We've had several police forces ask for a driverless electric patrol vehicle for housing districts, parks and seafronts. It drives itself, watches all round, carries a steerable camera and blue lights, and runs a ten-hour shift on one charge. We'd build about 30 a year, and each force's own fleet workshop will maintain them, so the drive or the battery must come out with a hoist and hand tools.

With the wheels turned it has to stay within 2.4 m long and 1.7 m wide, and within 1.45 m high, at 550 kg empty at most. The chassis must be rated for 350 kg of equipment on top. It should reach 20 km/h, climb a short 25-degree ramp fully loaded, turn round in 7 m between kerbs and stand with 100 mm clear under the bodywork. The camera must see over car bonnets, so at least 0.95 m up. It works outdoors in rain, dust and sun, from -10 to 70 C. Our chargers and spares are for 96 V, so stay with that, and keep the mean draw to 1.5 kW. If power or a controller fails, it must stop and hold, on that ramp too.

Aim for 60,000 dollars in parts and outside work per vehicle, and no more than 80,000 dollars of tooling for the whole project. We have a general fabrication and machine shop with a paint line, and regular suppliers for castings, mouldings, composites, forgings, sheet work, plastics forming, printing, heat treatment, springs, rubber and electronics.

## Design

**What the shift and the ramp demand**

The rated empty mass is 453 kg. Adding up the pieces gives about 496 kg, still to be weighed, so I size loads at 500 + 350 = 850 kg.

- Static tyre load: 850 × 9.81 / 4 = 2.085 kN. I take 2 g for potholes.
- 25-degree ramp: 850 × 9.81 × sin 25° × 0.233 m / 4 = 205 N m a wheel, and about 212 with rolling resistance.
- Energy: 1.5 kW × 10 h = 15 kWh.
- 20 km/h on a 466 mm tyre: 228 rpm.

**Where drive, steering and battery go**

| Choice | Taken | Alternative, and why it loses |
|---|---|---|
| Drive | direct motor in each wheel | A central motor needs shafts and differentials in the 390 mm between the rails, which the 364 mm wide battery fills |
| Steering | all four wheels, 25 degrees each way | Front wheels alone need about 9.6 m between kerbs; four need 6.0 m |
| Battery | low, between the rails | In the upper body the cells would sit about 270 mm higher |
| Body | low chassis with a separate pod, about 770 mm wide | A full-width body needs arches round tyres that sweep 1.55 m |
| Large covers | vacuum-formed sheet | Injection tools over a metre long break the tooling budget; hand laminate adds hours of lay-up to every cover, which the cost target must bear |

The price of wheel motors is unsprung mass: tyre, rim, stator, windings and magnet ring alone are 22 kg a corner.

**A wheel that carries its own motor**

The motor gives 120 N m rated and 220 peak, and turns at up to 285 rpm, or 25 km/h. The ramp therefore uses peak torque. Rated torque covers about 13 degrees.

The stator sits on a fixed hollow axle; an aluminium drum carries the magnets and the wheel. The tyre's mid-plane lies between two ball bearings, which share the static load as 0.67 kN inboard and 1.42 kN outboard. A 2 g bump puts 4.17 kN at 100 mm from the upright: 417 N m on a 30.05 mm section with a 15 mm bore, or 167 MPa. Side forces in bends, the keyway and the press fit's edge add to that, so I take alloy steel; its fatigue strength there has still to be worked out. The bore takes the motor leads, so none of them has to cross the spinning drum.

Spring-applied calipers give 260 N m each against the ramp's 205, and need power, or a manual release screw, to open. The stop circuit also removes drive torque.

**Holding a wheel 118 mm outside its steering axis**

The motor pushes the tyre outboard of the kingpin, so wheel forces try to steer it. Full braking gives 260 / 0.233 × 0.118 = 132 N m; a 2 g pothole, if its whole force pushes the tyre back, gives 4.17 kN × 0.118 = 492 N m. Each corner has a servo of 165 N m rated and 500 peak, whose unpowered brake holds 650. The peak leaves under 2% over that pothole, so whether the wheel keeps its course is to be tested. Lever and steering arm are both 115 mm, so torque passes one to one. The lever meets a steel stop at 26 degrees.

Two wishbones with 230 mm between pivot and ball joint give 40 mm of travel each way. The 50 N/mm spring reaches an estimated 780 MPa at full bump, still to be tested. The upright works either way up, so one machined part serves all four corners.

**Frame and battery**

Two pairs of 40 × 40 × 2 mm rails join four 5 mm bulkheads. Each wheel's arms and damper sit between two bulkheads 144 mm apart, so their bolts are held at both ends. Six M10 bosses carry the pod; a centred 350 kg puts 572 N on each.

Thirty cells of 3.2 V and 167 Ah make 96 V and 16.0 kWh. They stand on a liquid-cooled plate with a chiller and heater, since the cells can't work across -10 to 70 C unaided.

**Pod, camera and covers in the sun**

The turret bolts through metal spacers to the pod's aluminium frame, so the shell's flexing doesn't move the camera and lidar. The camera's tilt axis is at 1080 mm. Its pan drive gives 1.5 N m; bringing about 0.003 kg m² to 100 degrees/s in 0.1 s takes 0.05. Six vision sensors look round the vehicle.

The plastic deck grows about 3 mm at each end in the heat. It slides on sleeves in slots and has 4 mm gaps to the end covers. Metal stays are joined to the skirts by 1.1 mm foam tape for the same reason.

**Pieces and how thirty sets are made**

| Pieces | Material | Process, and what it asks |
|---|---|---|
| Rails, posts | S235 tube | sawn square, welded |
| Bulkheads; trays, shelves | S355; S235 plate | laser-cut flat blanks; pivot holes drilled after welding |
| Wishbones | S355 | tube notched to fit; bores reamed after welding |
| Axles | 42CrMo4 | turned, journals ground |
| Uprights | 7075-T6 | milled, keyway broached |
| Motor drums and covers | 6061-T6 | turned; related seats cut in one chucking |
| Battery plates; lid | 6061-T6; 5052-H32 | laser-cut, pipe groove milled; lid bent |
| Deck, skirts, pod shells | ASA | vacuum-formed; draft, no undercuts |
| Bumper, rear cover, face band | PA12 | powder-printed in sections that fit the chamber, then bonded |
| Lamp lenses | translucent resin | printed, clear-coated |

Bought complete: motor elements, servos, calipers, dampers, ball joints, wheels, cells, most electronics, camera and lidar. At 30 a year none repays its own development.

**Cables that follow the wheels**

Motor leads leave the axle, pass a clip at 45 degrees and plug in at the frame. They have 260 mm free, of which lock and travel take up to 255. Brake hoses have their own clips. The harness runs in a ring round the battery and rises through the pod's waist.

**Building and servicing**

1. Weld, drill and coat the frame.
2. Fit servos, then slide in each bench-built corner.
3. Lower the battery onto two dowels; fit electronics and cooling.
4. Fit covers and wheels, then pod and turret.

With its wheel and the skirt beside it off, a corner comes out sideways as one unit. The battery lifts out upward, but only after pod and deck are off and the harness is moved clear of its ends.

**Check against the brief**

| Target | Verdict |
|---|---|
| 2.4 × 1.7 × 1.45 m | Met: 2.14 × 1.55 m at full lock, 1.28 m high. That leaves 0.13 m at each end for the contact strips below |
| 550 kg empty | To be tested: 453 kg rated, about 496 estimated |
| 350 kg equipment | Rated at the pod's mounting; to be load-tested. The present pod has no cargo room |
| 20 km/h | Met: 25 km/h at motor speed |
| 25-degree ramp | Missed at a sharp crest; the torque is to be tested: 212 of 220 N m peak. At 550 kg empty it would need about 224 and fail, so the empty mass must stay under 530 kg. A sharp crest at the top would touch the skirts and belly: it stands 167 mm high between the axles, the skirts 158. The body must ride higher by at least 10 mm plus the squash of the loaded tyres, still to be measured, with wheel travel, spring stress and tie-rod angles worked out again; until then the crest must be rounded |
| Turn in 7 m | Met: 6.0 m over the tyres |
| 100 mm clearance | To be tested: 124 mm standing at the bumper, with the spring collars set for the load. Full bump takes 40 mm of it. The loaded tyres' squash comes off too, and must stay under 24 mm |
| Camera at 0.95 m | Met: 1.08 m |
| All-round view | Missed until contact strips are fitted; the sensors' blind spots are to be tested. One could hide a child as the vehicle sets off, so the strips must trip the stop circuit: one across each end, covering the tyres and ahead of them at full lock, and one before each tyre in the gap between the axles. They must clear the ramp's foot, lamps, stop buttons, charge inlet and tow eye. The controller must hold the vehicle to 1 km/h over its first 2 m either way, which isn't set up yet. Fully loaded on the level, with tyres that grip, the brakes slow it at 4 × 260 / 0.233 / 850 = 5.25 m/s² and take 0.28² / (2 × 5.25) = 7 mm; each 0.1 s before they bite adds 28 mm. Down the 25-degree ramp only 5.25 - 9.81 × sin 25° = 1.1 m/s² is left, which takes 0.28² / (2 × 1.1) = 36 mm, and the vehicle gains speed until they bite. That delay, the give it asks of the strips on the level and on the ramp, and their brackets have still to be worked out |
| Drives itself | To be tested: computer, lidar and vision sensors are fitted |
| Blue lights | Fitted at both front shoulders and in the roof band; all face ahead or up, so one facing back must be added at the tail, and visibility from behind is to be tested |
| 96 V | Met: 30 × 3.2 = 96 V nominal. Full charge needs 30 × 3.65 = 109.5 V; whether your chargers give that is a question to you |
| 1.5 kW mean, ten hours | To be tested with new cells: 16.0 / 1.5 = 10.7 h, little reserve for ageing. Missed with cells 20% down, which give 8.5 h: the mean draw must then fall to 16.0 × 0.8 / 10 = 1.28 kW, perhaps by slower patrols, whose speed has to be worked out from the measured draw |
| -10 to 70 C, rain, dust | To be tested, and in salt air for the seafronts. The drives shed heat into steel trays, which serve only minutes at full power; whether they do for the mean draw at 70 C isn't worked out yet |
| Stop and hold | 260 against 205 N m; tyre grip to be tested. Down the ramp at 20 km/h it takes 5.56² / (2 × 1.1) = 14 m to stop, so the controller must keep it slower there, at a speed to be set from the ramp's length. The two stop buttons at the back are out of reach of a person pinned by the bumper, so each front shoulder has its own, 0.28 m up. Its head stays 12 mm behind the bumper's front, so that a flat wall doesn't press it; whether a pinned person reaches it is to be tested. The model below doesn't have the contact strips, the higher ride and the blue light at the tail yet, and they hold up its release |
| Workshop service | To be tested; battery access is slow |
| 30 a year | Suited: flat blanks, standard tube, simple forming moulds |
| 60,000 dollars; 80,000 tooling | Not costed: parts, outside work and moulds must be priced before release. Formed and printed covers, one upright for four corners and bought units serve it |

The 5 mm of spare motor lead is the tightest detail, and must be checked at every corner; where less is left, the lead must be made longer.

design.py (build123d, millimetres) builds the pieces and their assembly, and ends with product, the parts list, where each made piece names the folder of its shop programs. Part 1 of 5:

FILE: design.py
"""Nose toward -y, the robot's left at +x, origin on the floor between the axles."""

import math
from functools import cache

from build123d import *


# ---------------------------------------------------------------- formed covers
WALL = 3
SEAM, BOND = 0.6, 0.18  # between the edges of two covers, and under a bonded lap; the sealant that fills both is left undrawn
TAPE_T = 1.1  # foam tape between metal and a plastic cover, which grow apart in the sun
LAP_T, MARKER_T = 4.5, 4
WAIST_Z, BELT_Z, BROW_Z, SHOULDER_Z, ROOF_Z = 445, 620, 750, 880, 930


def level(z, plan):
    return tuple((x, y, z) for x, y in plan)


# A contour is the left half of a spline's control polygon, nose to tail; beside it stands the width of its crease.
BELT = level(BELT_Z, [(0, -684), (150, -672), (296, -600), (358, -440), (384, -200), (386, 40), (356, 280), (285, 490), (198, 640), (98, 680), (0, 686)])
BELT_TOP = ((0, -680, 768), (149, -668, 768), (293, -597, 768), (354, -439, 768), (380, -200, 768), (382, 40, 764), (352, 279, 750), (282, 489, 722), (196, 637, 696), (97, 677, 690), (0, 683, 690))
BROW = ((0, -669, 790), (147, -658, 790), (288, -590, 790), (346, -436, 790), (371, -200, 790), (372, 40, 785), (343, 277, 770), (273, 484, 742), (189, 628, 716), (94, 667, 710), (0, 673, 710))
SHOULDER = level(SHOULDER_Z + 14, [(0, -400), (88, -393), (168, -352), (203, -280), (213, -150), (213, 20), (204, 210), (178, 380), (136, 490), (68, 520), (0, 524)])
ROOF = level(ROOF_Z, [(0, -322), (66, -317), (126, -286), (152, -225), (158, -130), (158, 10), (153, 190), (136, 350), (104, 452), (52, 476), (0, 480)])
POD = ((BELT, 0), (BELT_TOP, 6), (BROW, 7), (SHOULDER, 8), (ROOF, 9))
BELT_NOSE, BELT_DRAFT, BELT_ARCS = -680, 1.6, [(594, 16.5), (245, 54.5), (725, 10.5), (1950, 8.5)]  # radius and sweep, from the nose aft

GASKET_T, GASKET_FREE = 3, 4.5  # closed-cell foam, drawn at its free thickness: squeezed by a third
TUB_RIM = level(BELT_Z - GASKET_T, [(0, -681), (75, -678), (150, -665), (223, -636), (286, -589), (327, -520), (354, -430), (371, -320), (381, -200), (385, -80), (382, 40), (371, 160), (351, 276), (321, 385), (283, 483), (242, 565), (196, 626), (148, 660), (98, 676), (49, 683), (0, 685)])
TUB_CHIN = level(594, [(0, -490), (90, -490), (190, -490), (262, -505), (304, -548), (318, -510), (343, -425), (361, -318), (371, -200), (375, -80), (372, 40), (361, 158), (341, 273), (312, 381), (274, 477), (233, 556), (188, 614), (142, 646), (94, 661), (47, 668), (0, 670)])
TUB_KNEE = level(530, [(0, -400), (85, -400), (180, -400), (250, -425), (300, -486), (314, -452), (331, -385), (344, -298), (350, -195), (351, -80), (347, 35), (336, 145), (317, 250), (289, 345), (252, 428), (212, 492), (168, 540), (126, 566), (84, 578), (42, 584), (0, 586)])
TUB_FLOOR = level(WAIST_Z, [(0, -335), (80, -335), (170, -335), (236, -350), (292, -412), (312, -372), (319, -325), (323, -268), (324, -185), (322, -80), (316, 28), (305, 128), (288, 222), (264, 310), (232, 385), (195, 440), (154, 482), (116, 504), (77, 515), (38, 520), (0, 522)])
TUB = ((TUB_RIM, 0), (TUB_CHIN, 8), (TUB_KNEE, 14), (TUB_FLOOR, 9))

DECK_LIP_Z, TERRACE_Z, DECK_WALL = 378, 422, 3.2
DECK_FRONT, DECK_REAR, STEP_PLINTH = -691, 697, 10
DECK_GAP, DECK_SLOT, DECK_SLEEVE, WIDE_WASHER = 4, (16, 10), (6.5, 9), (6.4, 18, 1.6)  # the deck grows 3 at each end in the sun, and slides on sleeves in slots
SERVICE_HOLES, HATCH_POST = [(290, 190, 0, -530), (250, 130, 0, 612)], (155, 641)  # under the step and behind the waist
DECK_PLAN = [(0, -860), (150, -860), (256, -860), (256, -760), (256, -640), (256, -530), (256, -490), (295, -486), (345, -480), (460, -425), (502, -404), (506, -360), (514, -270), (525, -140), (516, 120), (508, 330), (506, 375), (474, 406), (366, 514), (336, 545), (292, 547), (250, 549), (250, 590), (250, 680), (250, 770), (250, 860), (150, 860), (0, 860)]
DECK_EDGE = [(0, -856), (150, -856), (252, -856), (252, -760), (252, -640), (252, -529), (252, -486), (294, -482), (344, -476), (458, -421), (498, -401), (502, -359), (510, -270), (521, -140), (512, 120), (504, 330), (502, 373), (471, 403), (363, 511), (334, 541), (292, 543), (246, 545), (246, 590), (246, 680), (246, 770), (246, 856), (150, 856), (0, 856)]
DECK_TERRACE = [(0, -834), (140, -834), (232, -834), (232, -755), (232, -640), (232, -524), (234, -466), (286, -460), (332, -452), (374, -418), (392, -390), (402, -350), (414, -270), (416, -140), (404, 120), (378, 305), (366, 355), (354, 395), (326, 478), (310, 514), (276, 520), (228, 524), (226, 584), (226, 680), (226, 765), (226, 834), (140, 834), (0, 834)]
DECK_FOOT = [(0, -812), (130, -812), (212, -812), (212, -750), (212, -640), (212, -520), (214, -446), (280, -439), (318, -431), (342, -404), (348, -378), (350, -342), (352, -268), (352, -140), (336, 118), (298, 290), (283, 336), (267, 376), (240, 432), (226, 458), (212, 484), (204, 518), (204, 582), (204, 680), (204, 760), (204, 812), (130, 812), (0, 812)]
DECK_TOP = [(0, -796), (122, -796), (196, -796), (196, -745), (196, -640), (196, -517), (198, -430), (276, -423), (309, -417), (327, -398), (332, -376), (334, -341), (336, -268), (336, -140), (320, 116), (283, 286), (268, 331), (252, 370), (226, 425), (212, 451), (197, 479), (188, 516), (188, 582), (188, 680), (188, 755), (188, 796), (122, 796), (0, 796)]
DECK = ((level(DECK_LIP_Z, DECK_PLAN), 0), (level(404, DECK_EDGE), 10), (level(TERRACE_Z, DECK_TERRACE), 7), (level(TERRACE_Z, DECK_FOOT), 7), (level(WAIST_Z, DECK_TOP), 8))

# ---------------------------------------------------------------- seams and fittings of the pod
FLANK_Y, CHEEK_Y = -162, -400  # the face band is in four bonded lengths that fit the printer
HOOD_PLAN = [(0, -430), (66, -427), (135, -402), (197, -342), (226, -240), (236, -128), (366, FLANK_Y), (420, FLANK_Y)]
LIGHT_BAND_PLAN = [(0, -350), (58, -347), (116, -326), (166, -280)]
REAR_SHELL_PLAN = [(0, -6), (154, -6), (305, 100), (307, 250), (274, 420), (221, 540), (162, 604), (88, 635), (0, 643)]
FACE_END = [(FLANK_Y, 800), (FLANK_Y, BROW_Z), (-92, BELT_Z)]  # y, z: the slanted seam between cheek and flank
FACE_RECESS = [(0, 700), (84, 700), (118, 660), (294, 660), (322, 702), (296, 746), (0, 746)]  # x, z
HEADLAMP_POCKET = [(110, 736), (288, 736), (312, 702), (291, 673), (138, 673), (110, 718)]
HEADLAMP = [(117, 731), (272, 731), (274, 718), (246, 683), (141, 683), (117, 720)]
HEADLAMP_SLOT = [(140, 715), (244, 715), (234, 701), (149, 701)]
HEADLAMP_AT, ROOF_LAMP_AT = (192, 708), (98, -368)
HEADLAMP_RIB, CORNER_SENSOR = [(254, 678), (263, 678), (276, 695), (267, 695)], (297, 708)
EYEBROW, EYEBROW_AT = [(-40, 8), (62, 4), (70, 30), (-25, 30)], (190, 760)  # bonded on, since the hood's mould has no undercut
SEAM_LAPS = {"Hood": [(211, -302), *HOOD_PLAN[4:6], (356, -159)], "Flank": [(140, -6), *REAR_SHELL_PLAN[1:4]], "Quarter": [(303, 282), *REAR_SHELL_PLAN[4:6], (176, 592)]}
REAR_LAP, SEAM_LAP_W, SEAM_LAP_T = (-150, 150, 560, 700, 690, 752), 28, 7
BELT_LUGS = {"Face": (215, -640, 36), "Cheek": (372, -290, 22), "Flank": (380, 50, 22), "Quarter": (325, 370, 24), "Tail": (160, 652, 32)}  # place on the belt, and how far inside it the screw sits
LUG_W, LUG_H, INSERT_D = 30, 35, 7
CHEEK_RIB, CHEEK_RIB_Z = (14, 4), (660, 716)  # depth and thickness; they carry the lug's load to the laps
RECESS_DEPTH, POCKET_DEPTH = 4, 11
NOSE_CAMERA_Y, NOSE_CAMERA_Z, NOSE_CAMERA = -704, 672, (96, 26, 26)
MARKER = [(-468, 608), (-404, 608), (-408, 585), (-456, 585)]  # y, z
TAIL_Y, TAIL_Z, STOP_X = 702, 655, 75  # tail panel with the stop buttons
SENSOR_D, SENSOR_HOLE, NUT_ROOM = 22, 22.3, 34
MARKER_LAMP_D, MARKER_LAMP_AT, STEP_LAMP_AT = 8, (-434, 598), (135, 562)  # y, z and x, z
SPEAKER_Y, SPEAKER_D, SPEAKER_MAGNET, SOUND_HOLE, SOUND_HOLE_PITCH = -580, 76, 44, 8, 12  # under the nose
BLISTER_AT, BLISTER_TURN = (188, 560, 786), -50
ROOF_RAIL_X, ROOF_RAIL_Y, ROOF_RAIL_L, ROOF_RAIL_PITCH, ROOF_FIN_Y = 98, 170, 330, 280, 400
WAIST_OPENING, DECK_BOSS_HOLE, TUB_BOSS_HOLE, TAIL_HOLE, HATCH_GAP, HATCH_LIP = (364, 570), 38, 26, 44, 1.5, (5, 1.5)
STROBE_BOARD, LAMP_SCREWS, BOARD_T = (110, 32), 100, 1.6
LEDS = [(-34, 8), (-17, -8), (0, 8), (17, -8), (34, 8)]
HEADLAMP_BOARD, HEADLAMP_ROW, HEADLAMP_WINDOW = (110, 46), 15.5, (78, 12)
HEADLAMP_LEDS = [(s * x, s * HEADLAMP_ROW) for s in (1, -1) for x in (-26, 0, 26)]  # a row behind each window

# ---------------------------------------------------------------- turret
TURRET_Y, TURRET_D, TURRET_BASE_H, TURRET_TOP_D, TURRET_TOP_H = -170, 216, 38, 204, 34
POST_X, POST_Y, POST_W, POST_L, POST_H, POST_SCREWS, POST_BORE = 81, 58, 26, 40, 200, 26, 9
TURRET_SCREWS = [(s * x, y) for x, y in ((62, -62), (40, 78)) for s in (1, -1)]
CAMERA_D, CAMERA_PCD, CAMERA_FOOT_H, TILT_H, HEAD_D, HEAD_W = 134, 100, 27, 109, 122, 56
LIDAR_D, LIDAR_H, LIDAR_SCREWS = 76, 78, 40
TURRET_TOP_NOSE, CABLE_COVER_SCREWS, CABLE_COVER_H = (54, -64), [(44, 65), (-44, 65)], 24
BASE_GROOVE, POST_FOOT = (14, 3, 1.5), 7  # height, width and depth of the groove round the base; the posts' flare into it
CABLE_HOLE, TURRET_CHAMFERS, BASE_SINK, TOP_SINK = 60, (6, 8), (20, 21), (20, 16)  # counterbores from below and from above
SPACER_HOLE, BASE_SINK_D = 12, 12
TURRET_Z = ROOF_Z + GASKET_T
CAMERA_Z = TURRET_Z + TURRET_BASE_H

# ---------------------------------------------------------------- printed covers over the axles, both drawn nose toward -y
COVER_T, COVER_EDGE = 4, 6
NOSE = dict(half=183, front=-995, back=DECK_FRONT - DECK_GAP, low=124, crease=305, brow=(-957, 395), slope=11, lid=(236, 248), lid_y=-822, latch=-16,
            corner=(420, -905), corner_low=136, apex=(346, -822, 443), top=456)
TAIL = dict(half=150, front=-990, back=-DECK_REAR - DECK_GAP, low=160, crease=350, brow=(-968, 412), slope=7, lid=(170, 210), lid_y=-822, latch=-16,
            corner=(398, -950), corner_low=164, apex=(305, -885, 440), top=447)
STROBE = [(36, 36), (100, 36), (114, 21), (228, 21), (238, 86), (44, 84)]  # on the lamp face, from its lower inner corner
STROBE_LEDS, STROBE_WELL, STROBE_GROMMET = (178, 55), (120, 48, 32), 11  # a closed well keeps the spray off the board
STROBE_BACK_SCREWS, STROBE_BOSS_D, STROBE_GASKET = (60, 55), 8, (2, 3)  # the back is screwed to bosses, which set its gasket's squeeze
LIGHT_BAR, LIGHT_BAR_X, LIGHT_BAR_Y, LIGHT_BAR_Z, LIGHT_BAR_SCREWS = (90, 22, 10), 66, -952, 348, 70
PLATE, PLATE_Z, LATCH_SLOT = (310, 52, 1.5), 240, (30, 13)
TAIL_LAMP_X, TAIL_LAMP_Z, INLET_AT = 85, 328, (110, 280)
CONTROLS, CONTROL_DEPTH = {"Key switch": (105, 318), "Reset button": (165, 318), "Battery isolator": (135, 250)}, 40  # on the left rear shoulder
FRONT_STOP_AT = (150, 275)  # along each front shoulder's wall, and up; the button's head stays behind the bumper's front
SKIRT_PLAN = [(240, -478), (340, -466), (494, -392), (514, -140), (499, 366), (331, 532), (240, 539)]
SKIRT_Z = (158, DECK_LIP_Z - 1)  # passes under the deck's lip, to come off sideways
SKIRT_RECESSES = ((2, [(24, 182), (232, 182), (232, 356), (24, 356)], 7), (3, [(38, 180), (474, 208), (474, 368), (38, 368)], 22))  # facet, outline, depth
SKIRT_TAPER, SKIRT_PANEL_T, STAY, STAY_SCREW = 50, 1.5, (30, 45, 195), 32
SKIRT_STAYS = ((1, 135), (3, 18), (4, 120))  # facet, and how far along it

# ---------------------------------------------------------------- wheels
AXLE_Y, TRACK, TYRE_D, TYRE_W, TREAD_PITCHES = 780, 1206, 466, 214, 46
RIM_D, RIM_LIP_D, STUD_PCD, RIM_BORE, RIM_HUB_T = 304, 336, 101.6, 68, 13  # 12 x 7 inch rim, 4 x 101.6
AXLE_Z = TYRE_D / 2

# ---------------------------------------------------------------- rod end M12, parallel key DIN 6885 A and ring terminal M5
ROD_END_D = 12  # bore in the ball (H7)
ROD_END_TH = 12  # thread
ROD_END_PITCH = 1.75  # thread pitch
ROD_END_B = 16  # ball width
ROD_END_C = 12  # eye width
ROD_END_HEAD = 32  # eye diameter
ROD_END_BALL = 22.23  # ball diameter
ROD_END_H = 54  # ball's centre to the end of the stud
ROD_END_TL = 33  # thread length
PARALLEL_KEY_B = 8  # width
PARALLEL_KEY_H = 7  # height
PARALLEL_KEY_L = 28  # length over the round ends
PARALLEL_KEY_CHAMFER = 0.3  # chamfer of the long edges
RING_TERMINAL_HOLE = 5.3  # hole in the ring
RING_TERMINAL_B = 9.5  # ring's outer diameter
RING_TERMINAL_T = 1  # ring thickness
RING_TERMINAL_F = 8.3  # from the stud's axis to the sleeve
RING_TERMINAL_H = 13.5  # sleeve length
RING_TERMINAL_BARREL = 5.6  # barrel's outer diameter; its bore is BARREL - 2 T
RING_TERMINAL_BARRELL = 6.2  # barrel length
RING_TERMINAL_SLEEVE = 6.7  # sleeve diameter before crimping

# ---------------------------------------------------------------- hub motor; stations run outward from the upright's face
KINGPIN_X, UPRIGHT_T, UPRIGHT_H = 485, 36, 90
HUB_X = KINGPIN_X + UPRIGHT_T / 2
DISC_Z, DISC_T, DISC_D, DISC_BORE, DISC_PCD = 14, 4, 200, 70, 86
COVER_Z, DRUM_Z, INNER_BEARING_Z, STACK_Z, STACK_L, WEB_T, DRUM_FLOOR_Z, WHEEL_FACE_Z = 34, 39, 28, 53, 62, 30, 123, 137
DRUM_D, DRUM_FLANGE_D, DRUM_BORE, COVER_PCD, COVER_SCREWS = 250, 264, 240, 253, 8
MAGNET_BORE, STATOR_D, STATOR_BORE = 222, 220, 160
AXLE_D, CARRIER_BORE, AXLE_BORE, AXLE_END_Z = 30, 36, 15, -49
INNER_BEARING, OUTER_BEARING, SEAL = (35, 62, 14), (25, 52, 15), (45, 60, 8)  # 6007, 6205, DIN 3760
SEAL_Z, SEAL_SHOULDER, SEAL_LEAD_IN, SLEEVE_PLAY = 15, 54, (41.6, 4.5), 0.02  # the lead-in is that of DIN 3760 for a 45 shaft
KEY_DEPTH, KEY_Z, KEY_PRESS, SLIP = 4, (-16, 68), 0.02, 0.08
COVER_PRESS, DRUM_PRESS = 0.045, 0.04  # the outer rings go into warmed housings and stay tight to 80 C; above that retaining compound holds them
JOURNAL_PLAY = 0.02  # the inner rings stand still under the load and slide on by hand, so no force passes through the balls
GUIDE_THREAD, JACK_THREAD, JACK_BOSS = (12, 18, 10.2), 25, (36, 13)  # a guide pin in the axle's end and a hollow jack screw in the drum let the magnets down over the stator
CARRIER_PRESS, UPRIGHT_PRESS = 0.08, 0.05  # shrunk on, so that friction takes the reversing torque and the keys only back it up
SHIM, ROTOR_PIN, ROTOR_PIN_R = (42, 51.8, 0.5), (4, 16), 117  # the shim is picked to the measured stack
CORE_D, CORE_PITCH, CLIP_Y, CLIP_EYE, CLIP_THREAD = 4.3, 5.4, 62, (15, 8.5), 11  # three phases of 6 mm2 and the sensor cable, side by side
CLIP_TURN = 45  # the motor's leads rise from their clip, so that their slack bows up and inward, clear of tyre and steering arm
BRAKE_HOSE_D, HOSE_CLIP_AT, HOSE_CLIP_EYE = 5, (30, 20), (12, 5)  # the clip goes into the upper of the upright's two holes, and keeps the hose out of the road spring
LEAD_SLOT_Z, LEAD_SLOT = 104, (28, 12)
ORING_Z, ORING_CORD, ORING_GROOVE_D = 42, 2, 236.8
AXLE_THREAD, AXLE_BORE_END, CARRIER_HOLE_D, STUD_HOLE, COVER_THREAD, DISC_THREAD, CALIPER_BOLTS = 25, 112, 25, 12.5, 13, 14, 68

# ---------------------------------------------------------------- suspension and steering
ARM_L, DROOP, TRAVEL, BALL_OFFSET = 230, 5, 10, 75  # the arms hang 5 degrees and swing 10 each way: 40 mm at the wheel
BULKHEAD_GAP, BULKHEAD_T, PIVOT_HOLE = 144, 5, 10.3
FORK_SHIM_T, FORK_SHIM_BORE, EYE_SHIM_D = 2, 10.5, 20  # each welded fork is 4 wider than what goes into it; a shim at each side is picked to the measured gap
SLEEVE_D, BUSH_D, BUSH_FLANGE, PIVOT_D = 32, 24, 4, 16
PIVOT_BORE, PIVOT_MOUTH = 10.2, 11  # the tube lies close on its M10 bolt, which takes what the clamped faces don't
PIVOT_L = BULKHEAD_GAP - 2 * FORK_SHIM_T
SLEEVE_L = PIVOT_L - 2 * BUSH_FLANGE - 0.2
CUP_D, CUP_H, CUP_BORE, BALL_D, KNURL = 54, 28, 34, 22, 0.06
BALL_THREAD, BALL_THREAD_L, BALL_HEX, TAB_WASHER_T = 16, 24, 24, 1
BALL_SEAT = BALL_OFFSET - UPRIGHT_H / 2 - TAB_WASHER_T
LOWER_LEG, UPPER_LEG = (25, 3, 50, 12), (18, 3, 56)  # tube, wall, half the spread at the sleeve and at the cup
KNEE_X, KNEE_ANGLE, KNEE_R, LEG_START = 105, 20, 54, 4  # the upper legs run straight past the spring, and then bend in to the cup
DAMPER_FOOT, DAMPER_TOP, DAMPER_FOOT_W, DAMPER_TOP_W, DAMPER_D = (145, 30), (298, 398), 48, 28, 32
DAMPER_BOSS_D, BRIDGE, BRIDGE_Z = 26, (40, 12), 392
SPRING_D, SPRING_WIRE, SPRING_SEAT, SPRING_L, SPRING_FREE, SPRING_COILS = 81, 10.5, 27, 170, 199, 7  # 50 N/mm; the collar is wound down 28 for the full payload: 550 MPa parked and 780 at full bump, with Wahl's factor
SPRING_SPIGOT, DAMPER_ROD_D = (59, 8), 12  # a spigot on each seat centres the spring's 60 bore
BUMP_STOP, BUMP_STOP_NOSE = (40, 47), (30, 16)  # diameter and height; the damper's body lands on it a third of the way to full bump
LOCK, STEER_ARM, STEER_ARM_T, TIE_L, TIE_NECK, SPACER_H, LEVER_T = 25, 115, 16, 356, 32, 4, 12
TIE_DROOP = 6  # with the wheel hanging it clears the lower rail at full lock, and stays within the rod ends' 13 degrees
LEVER, LOCK_STOP = [(22, -40), (40, -20), (40, 20), (15, STEER_ARM + 16)], LOCK + 1  # the lever meets the bulkhead just past the controller's range
TIE_D, TIE_THREAD, CALIPER_THREAD, LEAD_IN = 16, 30, 18, 0.6
ROD_END_HOLE, SPACER_D, ROD_END_BOLT = 12.1, (12.2, 15.5, 22), (60, 30)  # the spacer's bore, and its faces on the ball and on the arm; the bolt's length and thread
SERVO_BOLTS, SERVO_PILOT, OUTPUT_PCD, OUTPUT_PILOT, SERVO_PLATE_T, SERVO_PLUG = 110, 100, 60, 20, 8, (0, 62, 68)
SERVO_FLANGE, REDUCER_D, OUTPUT_D = 134, 130, 80
PIVOT_X = KINGPIN_X - ARM_L * math.cos(math.radians(DROOP))
PIVOT_Z = [AXLE_Z + k * BALL_OFFSET + ARM_L * math.sin(math.radians(DROOP)) for k in (-1, 1)]
TIE_Z = AXLE_Z - STEER_ARM_T / 2 - SPACER_H - ROD_END_B / 2
SERVO_X = KINGPIN_X - TIE_L * math.cos(math.radians(TIE_DROOP))
LEVER_Z = TIE_Z + TIE_L * math.sin(math.radians(TIE_DROOP)) + ROD_END_B / 2 + SPACER_H
SERVO_Z = LEVER_Z + LEVER_T + 15

# ---------------------------------------------------------------- frame but for the towers
TUBE, TUBE_WALL, RAIL_X, FLOOR_Z, RAIL_TOP_Z = 40, 2, 215, 167, 404
LOWER_RAIL_L, UPPER_RAIL_L, FRAME_POST_Y, OUTRIGGER_L, OUTRIGGER_Y = 1810, 1730, 250, 245, (-305, 345)
HEAVY_WALL, OUTRIGGER_H = 3, 30  # of tow beam and outriggers; these lie flush with the rail's top, and are welded all round
EDGE_TUBE, EDGE_RAIL_Z = 20, 402  # the deck's edge comes down on this rail when it is leant on
RAIL_IN, RAIL_OUT = RAIL_X - TUBE / 2, RAIL_X + TUBE / 2
TOWER = [(240, 160), (268, 160), (276, 175), (276, 215), (290, 240), (346, 246), (364, 260), (364, 390), (352, 405), (312, 414), (280, 414)]
TOWER_COVER, TOWER_SCREW_AT, TOWER_GUSSET_L = [(282, 297), (364, 297), (364, 410), (282, 410)], (349, 393), 80
CABLE_WINDOW = (0, 334, 330, 68, 20)  # centre, width, height, corner radius
LEVER_WINDOW = (205, 218, 259, 280)  # half width, and the heights of its sill, the lock stops' lower edge and its head
TOW_EYE, TOW_HOLE, TOW_HEAD, TOW_SLOT = (56, 84, 12), 24, (80, 14), (61, 12.6, 3)  # the eye passes through both walls of its beam, and its head bears on the far one
TOW_Z = FLOOR_Z + (TUBE - TOW_EYE[2]) / 2
BEARER, BEARER_Y, BELLY_T, BELLY_SCREW_X = (50, 12), 464, 3, 125
TAB, TAB_Z, TAB_SCREW_X, TAB_SCREW_Y = (130, 45, 8), 378, 45, 880
TRAY_T, SHELF_Z, SHELF_L, SOCKET_WRENCH_HOLE = 5, 285, 194, 32
BULKHEAD_Y = AXLE_Y - BULKHEAD_GAP / 2 - BULKHEAD_T
SHELF_Y = BULKHEAD_Y - SHELF_L / 2
EDGE_POST_H = EDGE_RAIL_Z - EDGE_TUBE - OUTRIGGER_H - 2 * TRAY_T - FLOOR_Z
NECK_Y, NECK_T, HOSE_HOLE_AT, MOTOR_SOCKET_AT, MOTOR_SOCKET = (482, BULKHEAD_Y), 2, (590, 325), (640, 318), (25, 14, 40)  # thread, and lengths inside and outside
DECK_POSTS = [(380, -262), (372, 100), (288, 440)]
POD_BOLT_Y, DECK_POST_D, POST_THREAD, BOSS_THREAD = (-250, 0, 250), 16, 16, 22

# ---------------------------------------------------------------- battery pack, 30 cells in series
CELL, CELL_X, CELLS_IN_ROW, POLE_X, POLE_H = (174, 54, 172), 89, 15, 62, 4
PAD_T, PAD_FREE, MAT_T, CELL_VENT = 1.5, 2, 1, (30, 14)  # a foam pad on each side of each cell insulates it, preloads it and takes up its tolerance and swelling
COLD_PLATE, PACK_BOLT_X, PIPE_D, PIPE_PITCH, PIPE_TURN_Y, PIPE_END_Y = (356, 974, 12), (90, 162), 8, 90, 340, 505
END_PLATE, LID_T, POLE_SOCKET_Z, POLE_SOCKET_D = (COLD_PLATE[0], 210, 12), 2, 192, 24
LID_SCREW_Z, LID_SCREW_X, LID_SCREW_PITCH, LID_SCREW_OUT, LID_HOLE, LID_THREAD = (30, 100, 170), (45, 132), 100, 8, 5, 11  # the screws stand near the tape's outer edge, and leave it whole inside them
LID_LAP, LID_EAVE, LID_BEND_R, LID_SPACER, BEARER_NOTCH = 15, 4, 4, (4.3, 7), BEARER[0] + 8
SEAL_W, SEAL_T, SEAL_FREE = 11, 2, 3  # each screw clamps the lid on a spacer, which holds the foam's squeeze at a third
LIFTING_LUG, LIFTING_X, LIFTING_SCREW_Z, LIFTING_HOLE = (40, 145, 245, 5), -88, (160, 190), (227, 18)  # one at each end, on a diagonal through the pack's middle
PACK_DOWEL, DOWEL_SLOT = (12, 40), (12.5, 18)  # two pins lead the pack onto its screw holes
END_SCREW_PITCH, TIE_BAR_D, TIE_BAR_X = 55, 10, 118
END_PLATE_THREAD, PIPE_WALL, PIPE_PLAY = 15, 1, 0.2
BUSBAR_T, LINK, SOCKET_IN, BMS, BMS_Y, BMS_PAD_T, SPRING_WASHER = 3, (26, 34, 28), 14, (56, 260, 22), -220, 3, (8.4, 18, 2)
LINK_HOLE_Z = POLE_SOCKET_Z - MAT_T - CELL[2] - POLE_H
PACK_Z = FLOOR_Z + BEARER[1]
CELL_Z = PACK_Z + COLD_PLATE[2]
CELL_PITCH = CELL[1] + PAD_T
STACK_END = (CELLS_IN_ROW * CELL_PITCH + PAD_T) / 2
PACK_EARTH_AT, EARTH_AT, INLET_EARTH_AT = (-112, -446), (-330, -446), (-105, 7)  # on the cold plate, the right tray and the rear shelf
TERMINAL_MOUTH = (RING_TERMINAL_F - 0.8 + RING_TERMINAL_BARRELL, 0, RING_TERMINAL_BARREL / 2)

# ---------------------------------------------------------------- pod frame and cased units (length, width, height)
POD_PLATE_T, POD_WEB_T, POD_WEB_X, POD_CROSS_Y = 8, 4, 105, -70
POD_FLOOR_Z = WAIST_Z + WALL + POD_PLATE_T
POD_WEB_H = ROOF_Z - WALL - POD_PLATE_T - POD_FLOOR_Z
FOOT_T, FOOT_EDGE = 4, 7
BONDED_SEAL, TOOTHED_WASHER, POD_WASHER = (6.7, 11, 1), (5.3, 10, 0.6), (10.5, 25, 4)  # the last spreads an M10's preload on the soft floor, at 72 MPa
WASHERS = {6: (6.4, 12, 1.6), 8: (8.4, 16, 1.6), 10: (10.5, 20, 2), 12: (13, 24, 2.5)}  # ISO 7089
UNITS = {"Motor drive": (200, 110, 70), "Contactor box": (200, 170, 110), "Safety relay": (90, 90, 60), "Converter": (200, 150, 65), "Power manager": (76, 120, 50),
         "Distribution unit": (84, 120, 50), "Master controller": (130, 90, 40), "Brake unit": (130, 80, 90), "Backup battery": (170, 70, 95), "Coolant pump": (150, 100, 100),
         "Computer": (180, 230, 85), "Router": (110, 120, 40), "Inertial unit": (70, 50, 25)}
SOCKETS = {"Contactor box": 6, "Safety relay": 8, "Distribution unit": 7, "Master controller": 5, "Brake unit": 3, "Computer": 13, "Router": 2, "Inertial unit": 2, "Converter": 2, "Backup battery": 0}
POWER_SOCKETS = {"Contactor box": [(x, y) for y in (-60, -20, 20) for x in (-50, 0, 50)], "Motor drive": [(-45, 0), (45, 0)], "Converter": [(-45, 0), (45, 0)],
                 "Power manager": [(0, y) for y in (-44, 14, 44)], "Distribution unit": [(-14, -42), (14, -42)], "Backup battery": [(0, 0)]}
SOCKETS_Y, POWER_CABLE = {"Contactor box": 62, "Distribution unit": 18, "Power manager": -15}, 8  # cables from this size on take the round power sockets
ON_TRAYS = [*(("Motor drive", s * 355, y) for y in (-190, 255) for s in (1, -1)), ("Contactor box", 355, -25), ("Safety relay", 300, 125),
            ("Converter", -355, -40), ("Power manager", -420, 128), ("Distribution unit", -315, 118), ("Backup battery", -330, -368)]
ON_SHELVES = [("Master controller", -75, -555), ("Brake unit", 0, -660), ("Brake unit", 0, 660), ("Coolant pump", 0, 565)]
ON_POD_FLOOR = [("Router", 170, -125), ("Inertial unit", 0, -20)]
COMPUTER_Y, BUFFER_H, POD_FAN_AT, POD_FAN, POD_FAN_SCREWS, POD_HOLE_Y = 170, 20, (152, 125), 80, 71.5, -240
AUX_BOARD, AUX_SCREWS, AUX_CASE, AUX_SEAT = (90, 66), (80, 56), (126, 74, 42), 8
AUX_ON_SHELF, AUX_IN_POD = (75, -555), (-176, -125)
CHILLER, CHILLER_SCREW_X, CHILLER_PORT, PUMP_PORT, HOSE_D = (240, 140, 32), 135, (106, -36, 14), (30, -65, 24), 12
COMPRESSOR, COMPRESSOR_X, AUX_GASKET = (56, 90), 182, (2, 3)  # the gasket as squeezed, and free
AUX_PLUGS = [(0, -25), *((x, 25) for x in range(-25, 26, 10))]  # supply and CAN, then six outputs
AUX_SOCKETS = [(-15, -24), *((x, 12 - 18 * (k % 2)) for k, (x, _) in enumerate(AUX_PLUGS[1:]))]  # in the lid, each with a tail to its plug on the board
AUX_LID_T, LAMP_SOCKET, LAMP_SOCKET_TAIL, LAMP_STUB = 2.5, (10, 13, 3), 15, (8, 12)  # M8 connectors to IEC 61076-2-104: the panel socket's thread and flange, and the plug on a lamp's back
LOOM_X, LOOM_Y, LOOM_Z, LOOM_PITCH, POD_LANE_Z, BEND = 250, 455, 338, 8, 620, 3.2  # the last in cable diameters
GUIDE_Y, GUIDE_HOLE_AT, GROMMET_HOLE = (-318, 395), (LOOM_X + LOOM_PITCH, LOOM_Z + LOOM_PITCH), 44


# ================================================================ shared features
UP = (Align.CENTER, Align.CENTER, Align.MIN)
DOWN = (Align.CENTER, Align.CENTER, Align.MAX)
SIDES = (1, -1)
HANDS = ((1, "left"), (-1, "right"))


def both(half):
    """A symmetric outline from its left half."""
    return [*half, *((-p[0], *p[1:]) for p in reversed(half) if abs(p[0]) > 1e-6)]


def contour(half, steps=4):
    """Points and directions along the closed spline of a contour."""
    poles = [Vector(p) for p in both(half)]
    out = []
    for i, b in enumerate(poles):
        a, c, d = poles[i - 1], poles[(i + 1) % len(poles)], poles[(i + 2) % len(poles)]
        first, second, third = (c - a) / 2, (a + c) / 2 - b, (d - a) / 6 + (b - c) / 2
        for t in (k / steps for k in range(steps)):
            out.append(((a + b * 4 + c) / 6 + first * t + second * t**2 + third * t**3, (first + second * 2 * t + third * 3 * t**2).normalized()))
    return out


@cache
def lofted(contours, depth):
    """The rim and the faces of a skin lofted through its contours, creases rounded, at a depth under the outside."""
    rings = [contour(half) for half, _ in contours]
    way = math.copysign(1, rings[-1][0][0].Z - rings[0][0][0].Z)
    columns = []
    for column in zip(*rings):
        points = []
        for i, (p, along) in enumerate(column):
            onward = (column[i + 1][0] - p if i + 1 < len(column) else Vector(0, 0, 1).cross(along)).normalized()
            after = along.cross(onward).normalized() * way
            if i == 0:
                points.append(p - after * depth + onward * (after.Z * depth / onward.Z))
                continue
            arriving, width = (p - column[i - 1][0]).normalized(), contours[i][1]
            before = along.cross(arriving).normalized() * way
            points += [p - arriving * width - before * depth, p + (onward - arriving) * width / 4 - (before + after).normalized() * depth, p + onward * width - after * depth]
        columns.append(points)
    edges = [Edge.make_spline(list(row), periodic=True, parameters=list(range(len(row) + 1))) for row in zip(*columns)]
    faces = [Face(Wire([edges[-1]]))]
    for i in range(0, len(edges) - 1, 3):
        faces += Shell.make_loft([Wire([e]) for e in edges[i:i + 2]], ruled=True).faces() + Shell.make_loft([Wire([e]) for e in edges[i + 1:i + 4]]).faces()
    return Wire([edges[0]]), faces


@cache
def skin(contours, outside=0, inside=None):
    """The layer of a lofted skin between two depths; without the second, the solid within."""
    rim, faces = lofted(contours, outside)
    if inside is None:
        return Solid(Shell([Face(rim), *faces]))
    inner_rim, inner_faces = lofted(contours, inside)
    return Solid(Shell([Face(rim, [inner_rim]), *faces, *inner_faces]))


def outline(points, radius=0, grow=0):
    """A polygon with round corners, grown all round."""
    with BuildSketch() as shape:
        clockwise = sum((b[0] - a[0]) * (b[1] + a[1]) for a, b in zip(points, [*points[1:], points[0]])) > 0
        Polygon(*(points[::-1] if clockwise else points), align=None)
        if radius:
            fillet(shape.vertices(), radius)
        if grow:
            offset(amount=grow, kind=Kind.INTERSECTION)
    return shape.sketch


def prism(plane, points, start, end, radius=0, grow=0):
    """An outline on a plane, extruded between two offsets of that plane."""
    with BuildPart() as block:
        with BuildSketch(plane.offset(start)):
            add(outline(points, radius, grow))
        extrude(amount=end - start)
    return block.part


def block(x0, x1, y0, y1, z0, z1):
    return Solid.make_box(abs(x1 - x0), abs(y1 - y0), abs(z1 - z0), Plane((min(x0, x1), min(y0, y1), min(z0, z1))))


def rod(d, start, way, length):
    return Solid.make_cylinder(d / 2, length, Plane(start, z_dir=way))


def turned(profile):
    """A profile of (diameter, z) revolved about z."""
    with BuildPart() as body:
        with BuildSketch(Plane.XZ):
            add(outline([(d / 2, z) for d, z in profile]))
        revolve(axis=Axis.Z)
    return body.part


def ring(inside, outside, z0, z1):
    return turned([(inside, z0), (outside, z0), (outside, z1), (inside, z1)])


def faceted(facets, depth=0):
    """The convex body behind a set of outward planes, shrunk by a depth."""
    body = block(-1500, 1500, -1500, 1500, -500, 1500)
    for plane in facets:
        body = body.split(plane.offset(-depth), Keep.BOTTOM)
    return body


def through(a, b, c):
    """The plane through three points that run anticlockwise as seen from outside."""
    a, b, c = Vector(a), Vector(b), Vector(c)
    return Plane(a, x_dir=b - a, z_dir=(b - a).cross(c - a))


@cache
def tangent(contours, start, way):
    """The plane that touches a skin where a line from outside meets it."""
    point, normal = min(skin(contours).find_intersection_points(Axis(start, way)), key=lambda hit: (hit[0] - Vector(start)).length)
    normal *= -math.copysign(1, normal.dot(Vector(way)))
    return Plane(point, x_dir=Vector(0, 0, 1).cross(normal), z_dir=normal)


def plate(points, thickness, holes=(), windows=(), radius=4):
    """A flat blank: holes are (x, y, d), windows (x, y, width, height, corner radius)."""
    with BuildPart() as blank:
        with BuildSketch():
            add(outline(points, radius))
            for x, y, w, h, r in windows:
                with Locations((x, y)):
                    RectangleRounded(w, h, r, mode=Mode.SUBTRACT)
            for d in sorted({hole[2] for hole in holes}):
                with Locations(*[hole[:2] for hole in holes if hole[2] == d]):
                    Circle(d / 2, mode=Mode.SUBTRACT)
        extrude(amount=thickness)
    return blank.part


def corners(w, h, x=0, y=0):
    return [(x + i * w / 2, y + k * h / 2) for i, k in ((-1, -1), (1, -1), (1, 1), (-1, 1))]


def feet(name, x=0, y=0):
    """Screw places of a cased unit: four on the long ones, two on the others."""
    length, width, _ = UNITS.get(name, AUX_CASE)
    return corners(length - 2 * FOOT_EDGE, width - 4 * FOOT_EDGE, x, y) if length > 150 else [(x + s * (length / 2 - FOOT_EDGE), y) for s in SIDES]


def lamp_bosses(seat, reach):
    """Two bosses that rise from a lamp board's face to the cover, and their pilot holes."""
    spots = [seat.from_local_coords((s * LAMP_SCREWS / 2, 0, 0)) for s in SIDES]
    return [rod(8, p, seat.z_dir, reach) for p in spots], [rod(2.3, p, seat.z_dir, 9) for p in spots]


# ================================================================ covers over the axles
def cover_top(end):
    return Plane((0, *end["brow"])).rotated((end["slope"], 0, 0))


def lid_seat(end):
    top = cover_top(end)
    return top.shift_origin(top.from_local_coords((0, (end["lid_y"] - end["brow"][0]) / math.cos(math.radians(end["slope"])), 0)))


def centre_facets(end):
    crease = (0, end["front"], end["crease"])
    return [Plane(crease, z_dir=(0, -1, 0)), through(crease, (1, *crease[1:]), (0, *end["brow"])), cover_top(end)]


def corner_facets(end):
    """Front wall, lamp face, brow facet, inner facet, top and side of a shoulder."""
    half, (x, y), apex = end["half"], end["corner"], end["apex"]
    inner, outer, brow = (half, end["front"], end["crease"]), (x, y, end["crease"] + 4), (half, *end["brow"])
    along = Vector(outer) - Vector(inner)
    back = (half + 30, end["back"] - 15, end["top"] - 1)
    return [through(inner, outer, (x, y, 500)), through(inner, outer, brow), through(brow, Vector(brow) + along, apex), through(brow, apex, back),
            through(apex, (x, *apex[1:]), back), Plane((x, 0, 0), z_dir=(1, 0, 0)), Plane((x - 7, *apex[1:]), z_dir=(1, -0.1, 1))]


def softened(facets):
    """A faceted body with the creases between its facets rounded."""
    body = faceted(facets)
    return body.fillet(COVER_EDGE, [edge for edge in body.edges() if sum(plane.contains(edge @ 0.5, 1e-3) for plane in facets) > 1])


def centre_cover(end):
    """The middle section: a shell with a joint flange at each side, the lid's opening, and ledges for the frame's tabs."""
    half, front, seat, (lid_w, lid_l) = end["half"], end["front"], lid_seat(end), end["lid"]
    facets, ledge_y, ledge_z = centre_facets(end), -TAB_SCREW_Y + 16, TAB_Z + TAB[2]
    with BuildPart() as cover:
        add(softened(facets) & block(-half, half, front, end["back"], end["low"], 500))
        add(faceted(facets, COVER_T), mode=Mode.SUBTRACT)
        for s in SIDES:
            add(faceted(facets, 1) & block(s * half, s * (half - COVER_T), front, -952, end["low"], 500))
            add(faceted(facets, 1) & block(s * (lid_w / 2 - 12), s * (lid_w / 2 - 8), front, ledge_y, ledge_z, 500))
        add(faceted(facets, 1) & block(10 - lid_w / 2, lid_w / 2 - 10, front, ledge_y, ledge_z, ledge_z + 5))
        add(block(-half, half, front + 1, ledge_y, FLOOR_Z - BELLY_T - COVER_T, FLOOR_Z - BELLY_T))
        add(prism(seat, corners(lid_w - 24, lid_l - 24), -COVER_T - 1, 1, 8), mode=Mode.SUBTRACT)
        add(prism(seat, corners(lid_w - 16, 18, 0, end["latch"]), -7, 0))
        add(rod(16, seat.from_local_coords((0, end["latch"], 0)), seat.z_dir, 4))
        add(rod(7, seat.from_local_coords((0, end["latch"], -8)), seat.z_dir, 13), mode=Mode.SUBTRACT)
        for s in SIDES:
            for z in (FLOOR_Z - 12, ledge_z - 4):
                add(rod(10, (s * TAB_SCREW_X, -TAB_SCREW_Y, z), (0, 0, 1), 10), mode=Mode.SUBTRACT)
    return cover.part


def corner_cover(end):
    """A shoulder: open below, behind and toward the wheel."""
    half, (x, y), facets = end["half"], end["corner"], corner_facets(end)
    bottom = through((half, end["front"], end["low"]), (half, 0, end["low"]), (x, y, end["corner_low"]))
    bounds = faceted([bottom]) & block(half, 600, -1100, end["back"], 0, 500)
    with BuildPart() as cover:
        add(softened(facets) & bounds)
        add(faceted(facets, COVER_T) & block(half + COVER_T, 600, -1100, 0, 0, 500), mode=Mode.SUBTRACT)
        add(faceted([cover_top(end)], COVER_T + 2) & block(0, half + COVER_T, -952, 0, 0, 500), mode=Mode.SUBTRACT)
        add(prism(Plane.YZ, [(y + 8, 100), (y + 8, 320), (y + 55, 395), (y + 100, 420), (-600, 432), (-600, 100)], x - COVER_T - 1, x + 1), mode=Mode.SUBTRACT)
        add(faceted(facets, 1) & block(half + 1, 600, end["back"] - COVER_T, end["back"], 420, 500))
    return cover.part


def light_bar_holes(x, y, z):
    return [rod(d, (x + dx, y - 1, z), (0, 1, 0), COVER_T + 2) for dx, d in ((-LIGHT_BAR_SCREWS / 2, 4.5), (0, LAMP_STUB[0] + 1), (LIGHT_BAR_SCREWS / 2, 4.5))]


def make_bumper_centre():
    front, low = NOSE["front"], NOSE["low"]
    lamp_bay, notch = both([(150, 314), (136, 378)]), both([(172, low - 10), (128, 195)])
    inside = faceted(centre_facets(NOSE), 1) & block(-200, 200, -1100, 0, low, 500)
    with BuildPart() as bumper:
        add(centre_cover(NOSE))
        for shape, floor in ((lamp_bay, -LIGHT_BAR_Y), (notch, -front - 22)):
            add(prism(Plane.XZ, shape, floor - COVER_T, -front, 4, COVER_T) & inside)
            add(prism(Plane.XZ, shape, floor, 1100, 4), mode=Mode.SUBTRACT)
        add(prism(Plane.XZ, both([(172, low - 10), (157, low + 18)]), 940, 1100), mode=Mode.SUBTRACT)
        for s in SIDES:
            add(light_bar_holes(s * LIGHT_BAR_X, LIGHT_BAR_Y, LIGHT_BAR_Z), mode=Mode.SUBTRACT)
    return bumper.part


def strobe_seat(depth):
    face = corner_facets(NOSE)[1]
    return face.shift_origin(face.from_local_coords(STROBE_LEDS)).offset(-depth)


@cache
def make_bumper_left():
    face = corner_facets(NOSE)[1]
    bosses, pilots = lamp_bosses(strobe_seat(17), 10)
    back_screws = [strobe_seat(STROBE_WELL[2]).from_local_coords(spot) for spot in corners(*STROBE_BACK_SCREWS)]
    with BuildPart() as bumper:
        add(corner_cover(NOSE))
        add(prism(face, STROBE, -8, -1, 8, 3))
        add(prism(strobe_seat(0), corners(*STROBE_WELL[:2]), STROBE_GASKET[0] - STROBE_WELL[2], -2, 4))
        add([rod(STROBE_BOSS_D, spot, face.z_dir, 16) for spot in back_screws])
        add(prism(strobe_seat(0), corners(*STROBE_WELL[:2]), -STROBE_WELL[2], -8, 4, -3), mode=Mode.SUBTRACT)
        add(bosses)
        add(prism(face, STROBE, -5, 1, 8, 0.3), mode=Mode.SUBTRACT)
        add(prism(strobe_seat(0), corners(90, 38), -12, 0, 5), mode=Mode.SUBTRACT)
        add(pilots + [rod(2.3, spot, face.z_dir, 9) for spot in back_screws], mode=Mode.SUBTRACT)
        stop = wall_seat(NOSE, *FRONT_STOP_AT)
        add(rod(SENSOR_HOLE, stop.offset(1).origin, -stop.z_dir, 8), mode=Mode.SUBTRACT)
    return bumper.part


def make_bumper_right():
    return mirror(make_bumper_left(), Plane.YZ)


@cache
def make_strobe_lens_left():
    with BuildPart() as lens:
        add(prism(Plane.XY, STROBE, -5, 2, 8))
        add(prism(Plane.XY, STROBE, 0, 3, 8, -4), mode=Mode.SUBTRACT)
        add(prism(Plane.XY, [(52, 48), (100, 48), (108, 72), (56, 72)], -2, 1, 5), mode=Mode.SUBTRACT)
        with Locations(STROBE_LEDS), Locations(*LEDS):
            Hole(8.6)
    return lens.part


def make_strobe_lens_right():
    return mirror(make_strobe_lens_left(), Plane.YZ)


def make_strobe_optic():
    with BuildPart() as optic:
        with Locations(*LEDS):
            Cylinder(8, 9, align=UP)
        fillet(optic.edges().group_by(Axis.Z)[-1], 4)
        add(prism(Plane.XY, corners(89, 37), -2, 0, 5))
    return optic.part


def make_strobe_back():
    """The lead's plug passes through the grommet's hole."""
    with BuildPart() as back:
        with BuildSketch():
            RectangleRounded(*STROBE_WELL[:2], 4)
            RectangleRounded(*(size + STROBE_BOSS_D + 2 for size in STROBE_BACK_SCREWS), 4)
            Circle(STROBE_GROMMET / 2, mode=Mode.SUBTRACT)
            with Locations(*corners(*STROBE_BACK_SCREWS)):
                Circle(1.8, mode=Mode.SUBTRACT)
        extrude(amount=WALL)
    return back.part


def make_strobe_gasket():
    length, width, _ = STROBE_WELL
    with BuildPart() as gasket:
        with BuildSketch():
            RectangleRounded(length, width, 4)
            RectangleRounded(length - 8, width - 8, 1, mode=Mode.SUBTRACT)
            with Locations(*corners(*STROBE_BACK_SCREWS)):
                Circle(STROBE_BOSS_D / 2 + 0.2, mode=Mode.SUBTRACT)
        extrude(amount=STROBE_GASKET[1])
    return gasket.part


def make_rear_cover_centre():
    with BuildPart() as cover:
        add(centre_cover(TAIL))
        with BuildSketch(Plane.XZ.offset(-TAIL["front"])):  # the chiller's grille, and the tow eye's slot
            with Locations((0, 262)), GridLocations(120, 16, 2, 6):
                SlotOverall(108, 8)
            with Locations((0, TOW_Z + TOW_EYE[2] / 2)):
                RectangleRounded(TOW_EYE[0] + 10, TOW_EYE[2] + 10, 4)
        extrude(amount=-COVER_T, mode=Mode.SUBTRACT)
        for s in SIDES:
            add(light_bar_holes(s * TAIL_LAMP_X, TAIL["front"], TAIL_LAMP_Z), mode=Mode.SUBTRACT)
    return cover.part


def wall_seat(end, along, z):
    """On the upright wall of a shoulder."""
    wall = corner_facets(end)[0]
    return wall.shift_origin(wall.from_local_coords((along, z - end["crease"])))


def tail_seat(along, z):
    return wall_seat(TAIL, along, z)


def rear_shoulder(d, spots):
    """With the holes for the charge inlet or the controls."""
    with BuildPart() as cover:
        add(corner_cover(TAIL))
        add([rod(d, tail_seat(*spot).offset(1).origin, -tail_seat(*spot).z_dir, 8) for spot in spots], mode=Mode.SUBTRACT)
    return cover.part


def make_rear_cover_right():
    return rear_shoulder(40.5, [INLET_AT])


def make_rear_cover_left():
    return mirror(rear_shoulder(SENSOR_HOLE, CONTROLS.values()), Plane.YZ)


def cover_lid(end):
    """A raised lid: two tongues locate it in the opening, and one sunk screw holds it."""
    (w, length), latch = end["lid"], end["latch"]
    with BuildPart() as lid:
        with BuildSketch():
            RectangleRounded(w, length, 10)
        extrude(amount=12, taper=25)
        add(prism(Plane.XY, corners(w - 32, length - 32), 0, 9, 6), mode=Mode.SUBTRACT)
        for s in SIDES:
            add(prism(Plane.XY, corners(3.5, 60, s * (w / 2 - 14.25), 45), -3, 1))
        with BuildSketch(Plane.XY.offset(4)), Locations((0, latch)):
            SlotOverall(LATCH_SLOT[0] + 9, LATCH_SLOT[1] + 9, rotation=90)
        extrude(amount=6)
        with BuildSketch(Plane.XY.offset(12)), Locations((0, latch)):
            SlotOverall(*LATCH_SLOT, rotation=90)
        extrude(amount=-5, mode=Mode.SUBTRACT)
        with Locations((0, latch)):
            Hole(3.3)
    return lid.part


def make_bonnet():
    return cover_lid(NOSE)


def make_rear_lid():
    return cover_lid(TAIL)


def make_number_plate():
    return plate(corners(*PLATE[:2]), PLATE[2])


def make_plate_tape():
    return plate(corners(*PLATE[:2]), TAPE_T)

# ================================================================ deck, step and skirts
def pod_bolts():
    return [(s * RAIL_X, y) for s in SIDES for y in POD_BOLT_Y]


def waist_outline():
    return outline(corners(*WAIST_OPENING), 30)


def service_outlines():
    return [outline(corners(*opening), 20) for opening in SERVICE_HOLES]


def waist_openings(boss_hole):
    return [raised(waist_outline(), WAIST_Z - 10, WAIST_Z + 10), *(rod(boss_hole, (x, y, WAIST_Z - 10), (0, 0, 1), 20) for x, y in pod_bolts())]


def deck_seats():
    """Where the deck lies on its posts; x points away from the deck's middle."""
    spots = [(s * x, y, TERRACE_Z) for s in SIDES for x, y in DECK_POSTS] + [(x, y, WAIST_Z) for x, y in hatch_posts()]
    return [Plane((x, y, z - DECK_WALL), x_dir=(x, y, 0), z_dir=(0, 0, 1)) for x, y, z in spots]


def make_deck():
    slots = [prism(seat, corners(*DECK_SLOT), -5, 10, DECK_SLOT[1] / 2 - 0.5) for seat in deck_seats()]
    with BuildPart() as deck:
        add(skin(DECK, 0, DECK_WALL))
        add(block(-600, 600, DECK_FRONT, DECK_REAR, 0, 600), mode=Mode.INTERSECT)
        add(waist_openings(DECK_BOSS_HOLE) + [raised(opening, WAIST_Z - 10) for opening in service_outlines()] + slots, mode=Mode.SUBTRACT)
    return deck.part


def make_deck_sleeve():
    return ring(*DECK_SLEEVE, 0, DECK_WALL)


def hatch_posts():
    return corners(2 * HATCH_POST[0], 2 * HATCH_POST[1])


def make_service_cover():  # over the coolant tank and the rear brake unit
    _, length, _, y = SERVICE_HOLES[1]
    return plate(corners(2 * HATCH_POST[0] + 30, length + 24, 0, y), LID_T, [(*spot, 7) for spot in hatch_posts()[2:]], radius=15)


def make_step():
    plinth = both([(118, -692), (126, -672), (184, -640), (184, -440), (170, -425), (170, -385)])
    tier = both([(150, -634), (174, -614), (174, -445), (164, -430), (164, -386)])
    box = both([(146, -612), (164, -596), (158, -387)])
    top = Plane((0, -612, 480)).rotated((5.5, 0, 0))
    with BuildPart() as step:
        for shape, height in ((plinth, STEP_PLINTH), (tier, 19)):
            add(prism(Plane.XY, shape, WAIST_Z, WAIST_Z + height))
            chamfer(step.edges().group_by(Axis.Z)[-1].filter_by(lambda e: e.center().Y < -390), 4)
        add(prism(Plane.XY, box, WAIST_Z, 520) & faceted([top]))
        chamfer(step.faces().sort_by(Axis.Z)[-1].edges(), 5)
        add(prism(Plane.XY, box, WAIST_Z, 520, grow=-5) & faceted([top], 7), mode=Mode.SUBTRACT)
        for s in SIDES:
            add(prism(top, corners(28, 130, s * 125, 105), -4, 1, 6), mode=Mode.SUBTRACT)
        add([rod(8, (x, y, WAIST_Z), (0, 0, 1), STEP_PLINTH) for x, y in hatch_posts()[:2]], mode=Mode.SUBTRACT)
    return step.part


def skirt_facet(k):
    """The plane of one facet of the left skirt: x runs aft along it, y is the height."""
    a, b = SKIRT_PLAN[k], SKIRT_PLAN[k + 1]
    return through((*a, 0), (*b, 0), (*b, 1))


def skirt_body(depth, margin=0):
    """All that lies behind the skirt's outside, or behind a depth under it."""
    slant = math.tan(math.radians(90 - SKIRT_TAPER) / 2)
    with BuildPart() as body:
        add(faceted([skirt_facet(k) for k in range(len(SKIRT_PLAN) - 1)], depth) & block(SKIRT_PLAN[0][0] - margin, 600, -700, 700, SKIRT_Z[0] - margin, SKIRT_Z[1] + margin))
        fillet(body.edges().filter_by(Axis.Z).filter_by(lambda e: e.center().X > 300), 20 - depth)
        for k, shape, deep in SKIRT_RECESSES:
            face = skirt_facet(k).offset(-depth)
            run = deep * math.tan(math.radians(SKIRT_TAPER))
            with BuildSketch(face):
                add(outline(shape, run + 10, depth * slant))
            extrude(amount=-deep, taper=SKIRT_TAPER, mode=Mode.SUBTRACT)
            new = body.edges(Select.LAST)
            rim, floor = ([e for e in new if abs(face.to_local_coords(e @ 0.5).Z + z) < 0.01] for z in (0, deep))
            fillet(rim, 10 - depth)
            fillet([e for e in body.edges() if any((e @ 0.5 - f @ 0.5).length < 0.01 for f in floor)], 7 + depth)
    return body.part


@cache
def make_skirt_left():
    with BuildPart() as skirt:
        add(skirt_body(0))
        add(skirt_body(WALL, 5), mode=Mode.SUBTRACT)
    return skirt.part


def make_skirt_right():
    return mirror(make_skirt_left(), Plane.YZ)


def skirt_inset(thickness):
    return prism(Plane.XY, SKIRT_RECESSES[1][1], 0, thickness, 38, -31)


def make_skirt_panel():
    return skirt_inset(SKIRT_PANEL_T)


def make_panel_tape():
    return skirt_inset(TAPE_T)


def angle_bracket(width, foot, height, thick):
    with BuildPart() as bracket:
        with BuildSketch(Plane.YZ) as section:
            add(outline([(0, 0), (foot, 0), (foot, thick), (thick, thick), (thick, height), (0, height)]))
            fillet(section.vertices().sort_by_distance((0, 0))[0], 2 * thick)
            fillet(section.vertices().sort_by_distance((thick, thick))[0], thick)
        extrude(amount=width / 2, both=True)
    return bracket.part


def make_skirt_stay():
    with BuildPart() as stay:
        add(angle_bracket(*STAY, TRAY_T))
        with Locations((0, STAY_SCREW)):
            Hole(2.5)
    return stay.part


def make_stay_tape():
    """Covers the flat of the stay's long leg."""
    return prism(Plane.XZ, both([(STAY[0] / 2, 2 * TRAY_T), (STAY[0] / 2, STAY[2])]), 0, TAPE_T)


# ================================================================ pod shells
def hood_zone(gap=0, band=False):
    """Plan of the hood, with or without the light band behind it."""
    with BuildSketch() as zone:
        with BuildLine():
            Spline(*both(LIGHT_BAND_PLAN[::-1] if band else HOOD_PLAN[3::-1]))
            for s in SIDES:
                seam = [(s * x, y) for x, y in HOOD_PLAN]
                if band:
                    Line((s * LIGHT_BAND_PLAN[-1][0], LIGHT_BAND_PLAN[-1][1]), seam[3])
                ThreePointArc(*seam[3:6])
                Polyline(*seam[5:], (seam[-1][0], -800), (0, -800))
        make_face()
        fillet(zone.vertices().filter_by(lambda corner: corner.Y > HOOD_PLAN[3][1] + 1 and abs(corner.X) < HOOD_PLAN[-2][0] - 1), 7)
    return zone.sketch.moved(Pos(0, gap))


def rear_zone(gap=0):
    """Plan of the rear shell and of the hatch above it."""
    with BuildSketch() as zone:
        with BuildLine():
            Spline(*both(REAR_SHELL_PLAN[2:]))
            Polyline(*both(REAR_SHELL_PLAN[2:0:-1]))
        make_face()
        fillet(zone.vertices(), 12)
        if gap:
            offset(amount=gap)
    return zone.sketch


def raised(zone, z0, z1=1000):
    return Solid.extrude(zone.face().moved(Pos(0, 0, z0)), (0, 0, z1 - z0))


def ahead_of_flank(gap=0):
    return prism(Plane.YZ, [(-800, 800), *((y - gap, z) for y, z in FACE_END), (FACE_END[-1][0], 600), (-800, 600)], -450, 450)


def turret_holes(screw=6.6, lead=POST_BORE):
    return [(0, 0, CABLE_HOLE), (POST_X, POST_Y, lead), *((x, y, screw) for x, y in TURRET_SCREWS)]


def roof_rail_screws():
    return corners(2 * ROOF_RAIL_X, ROOF_RAIL_PITCH, 0, ROOF_RAIL_Y)


def make_hood():
    with BuildPart() as hood:
        add(skin(POD, 0, WALL))
        add(raised(hood_zone(-SEAM), BROW_Z), mode=Mode.INTERSECT)
    return hood.part


def make_collar():
    with BuildPart() as collar:
        add(skin(POD, 0, WALL))
        add([rod(d, (x, TURRET_Y + y, ROOF_Z - WALL - 1), (0, 0, 1), WALL + 2) for x, y, d in turret_holes(SPACER_HOLE)], mode=Mode.SUBTRACT)
        add(raised(hood_zone(band=True), BROW_Z) + ahead_of_flank(), mode=Mode.SUBTRACT)
        add(raised(rear_zone(), BELT_Z + 60), mode=Mode.SUBTRACT)
        add([rod(TAIL_HOLE, (x, TAIL_Y, TAIL_Z), (0, -1, 0), 50) for x in (-STOP_X, 0, STOP_X)], mode=Mode.SUBTRACT)
    return collar.part


def blister_seat(s=1):
    turn = math.radians(BLISTER_TURN)
    way = Vector(-s * math.sin(turn), math.cos(turn), 0)
    return Plane((s * BLISTER_AT[0], *BLISTER_AT[1:]), x_dir=Vector(0, 0, 1).cross(way), z_dir=way)
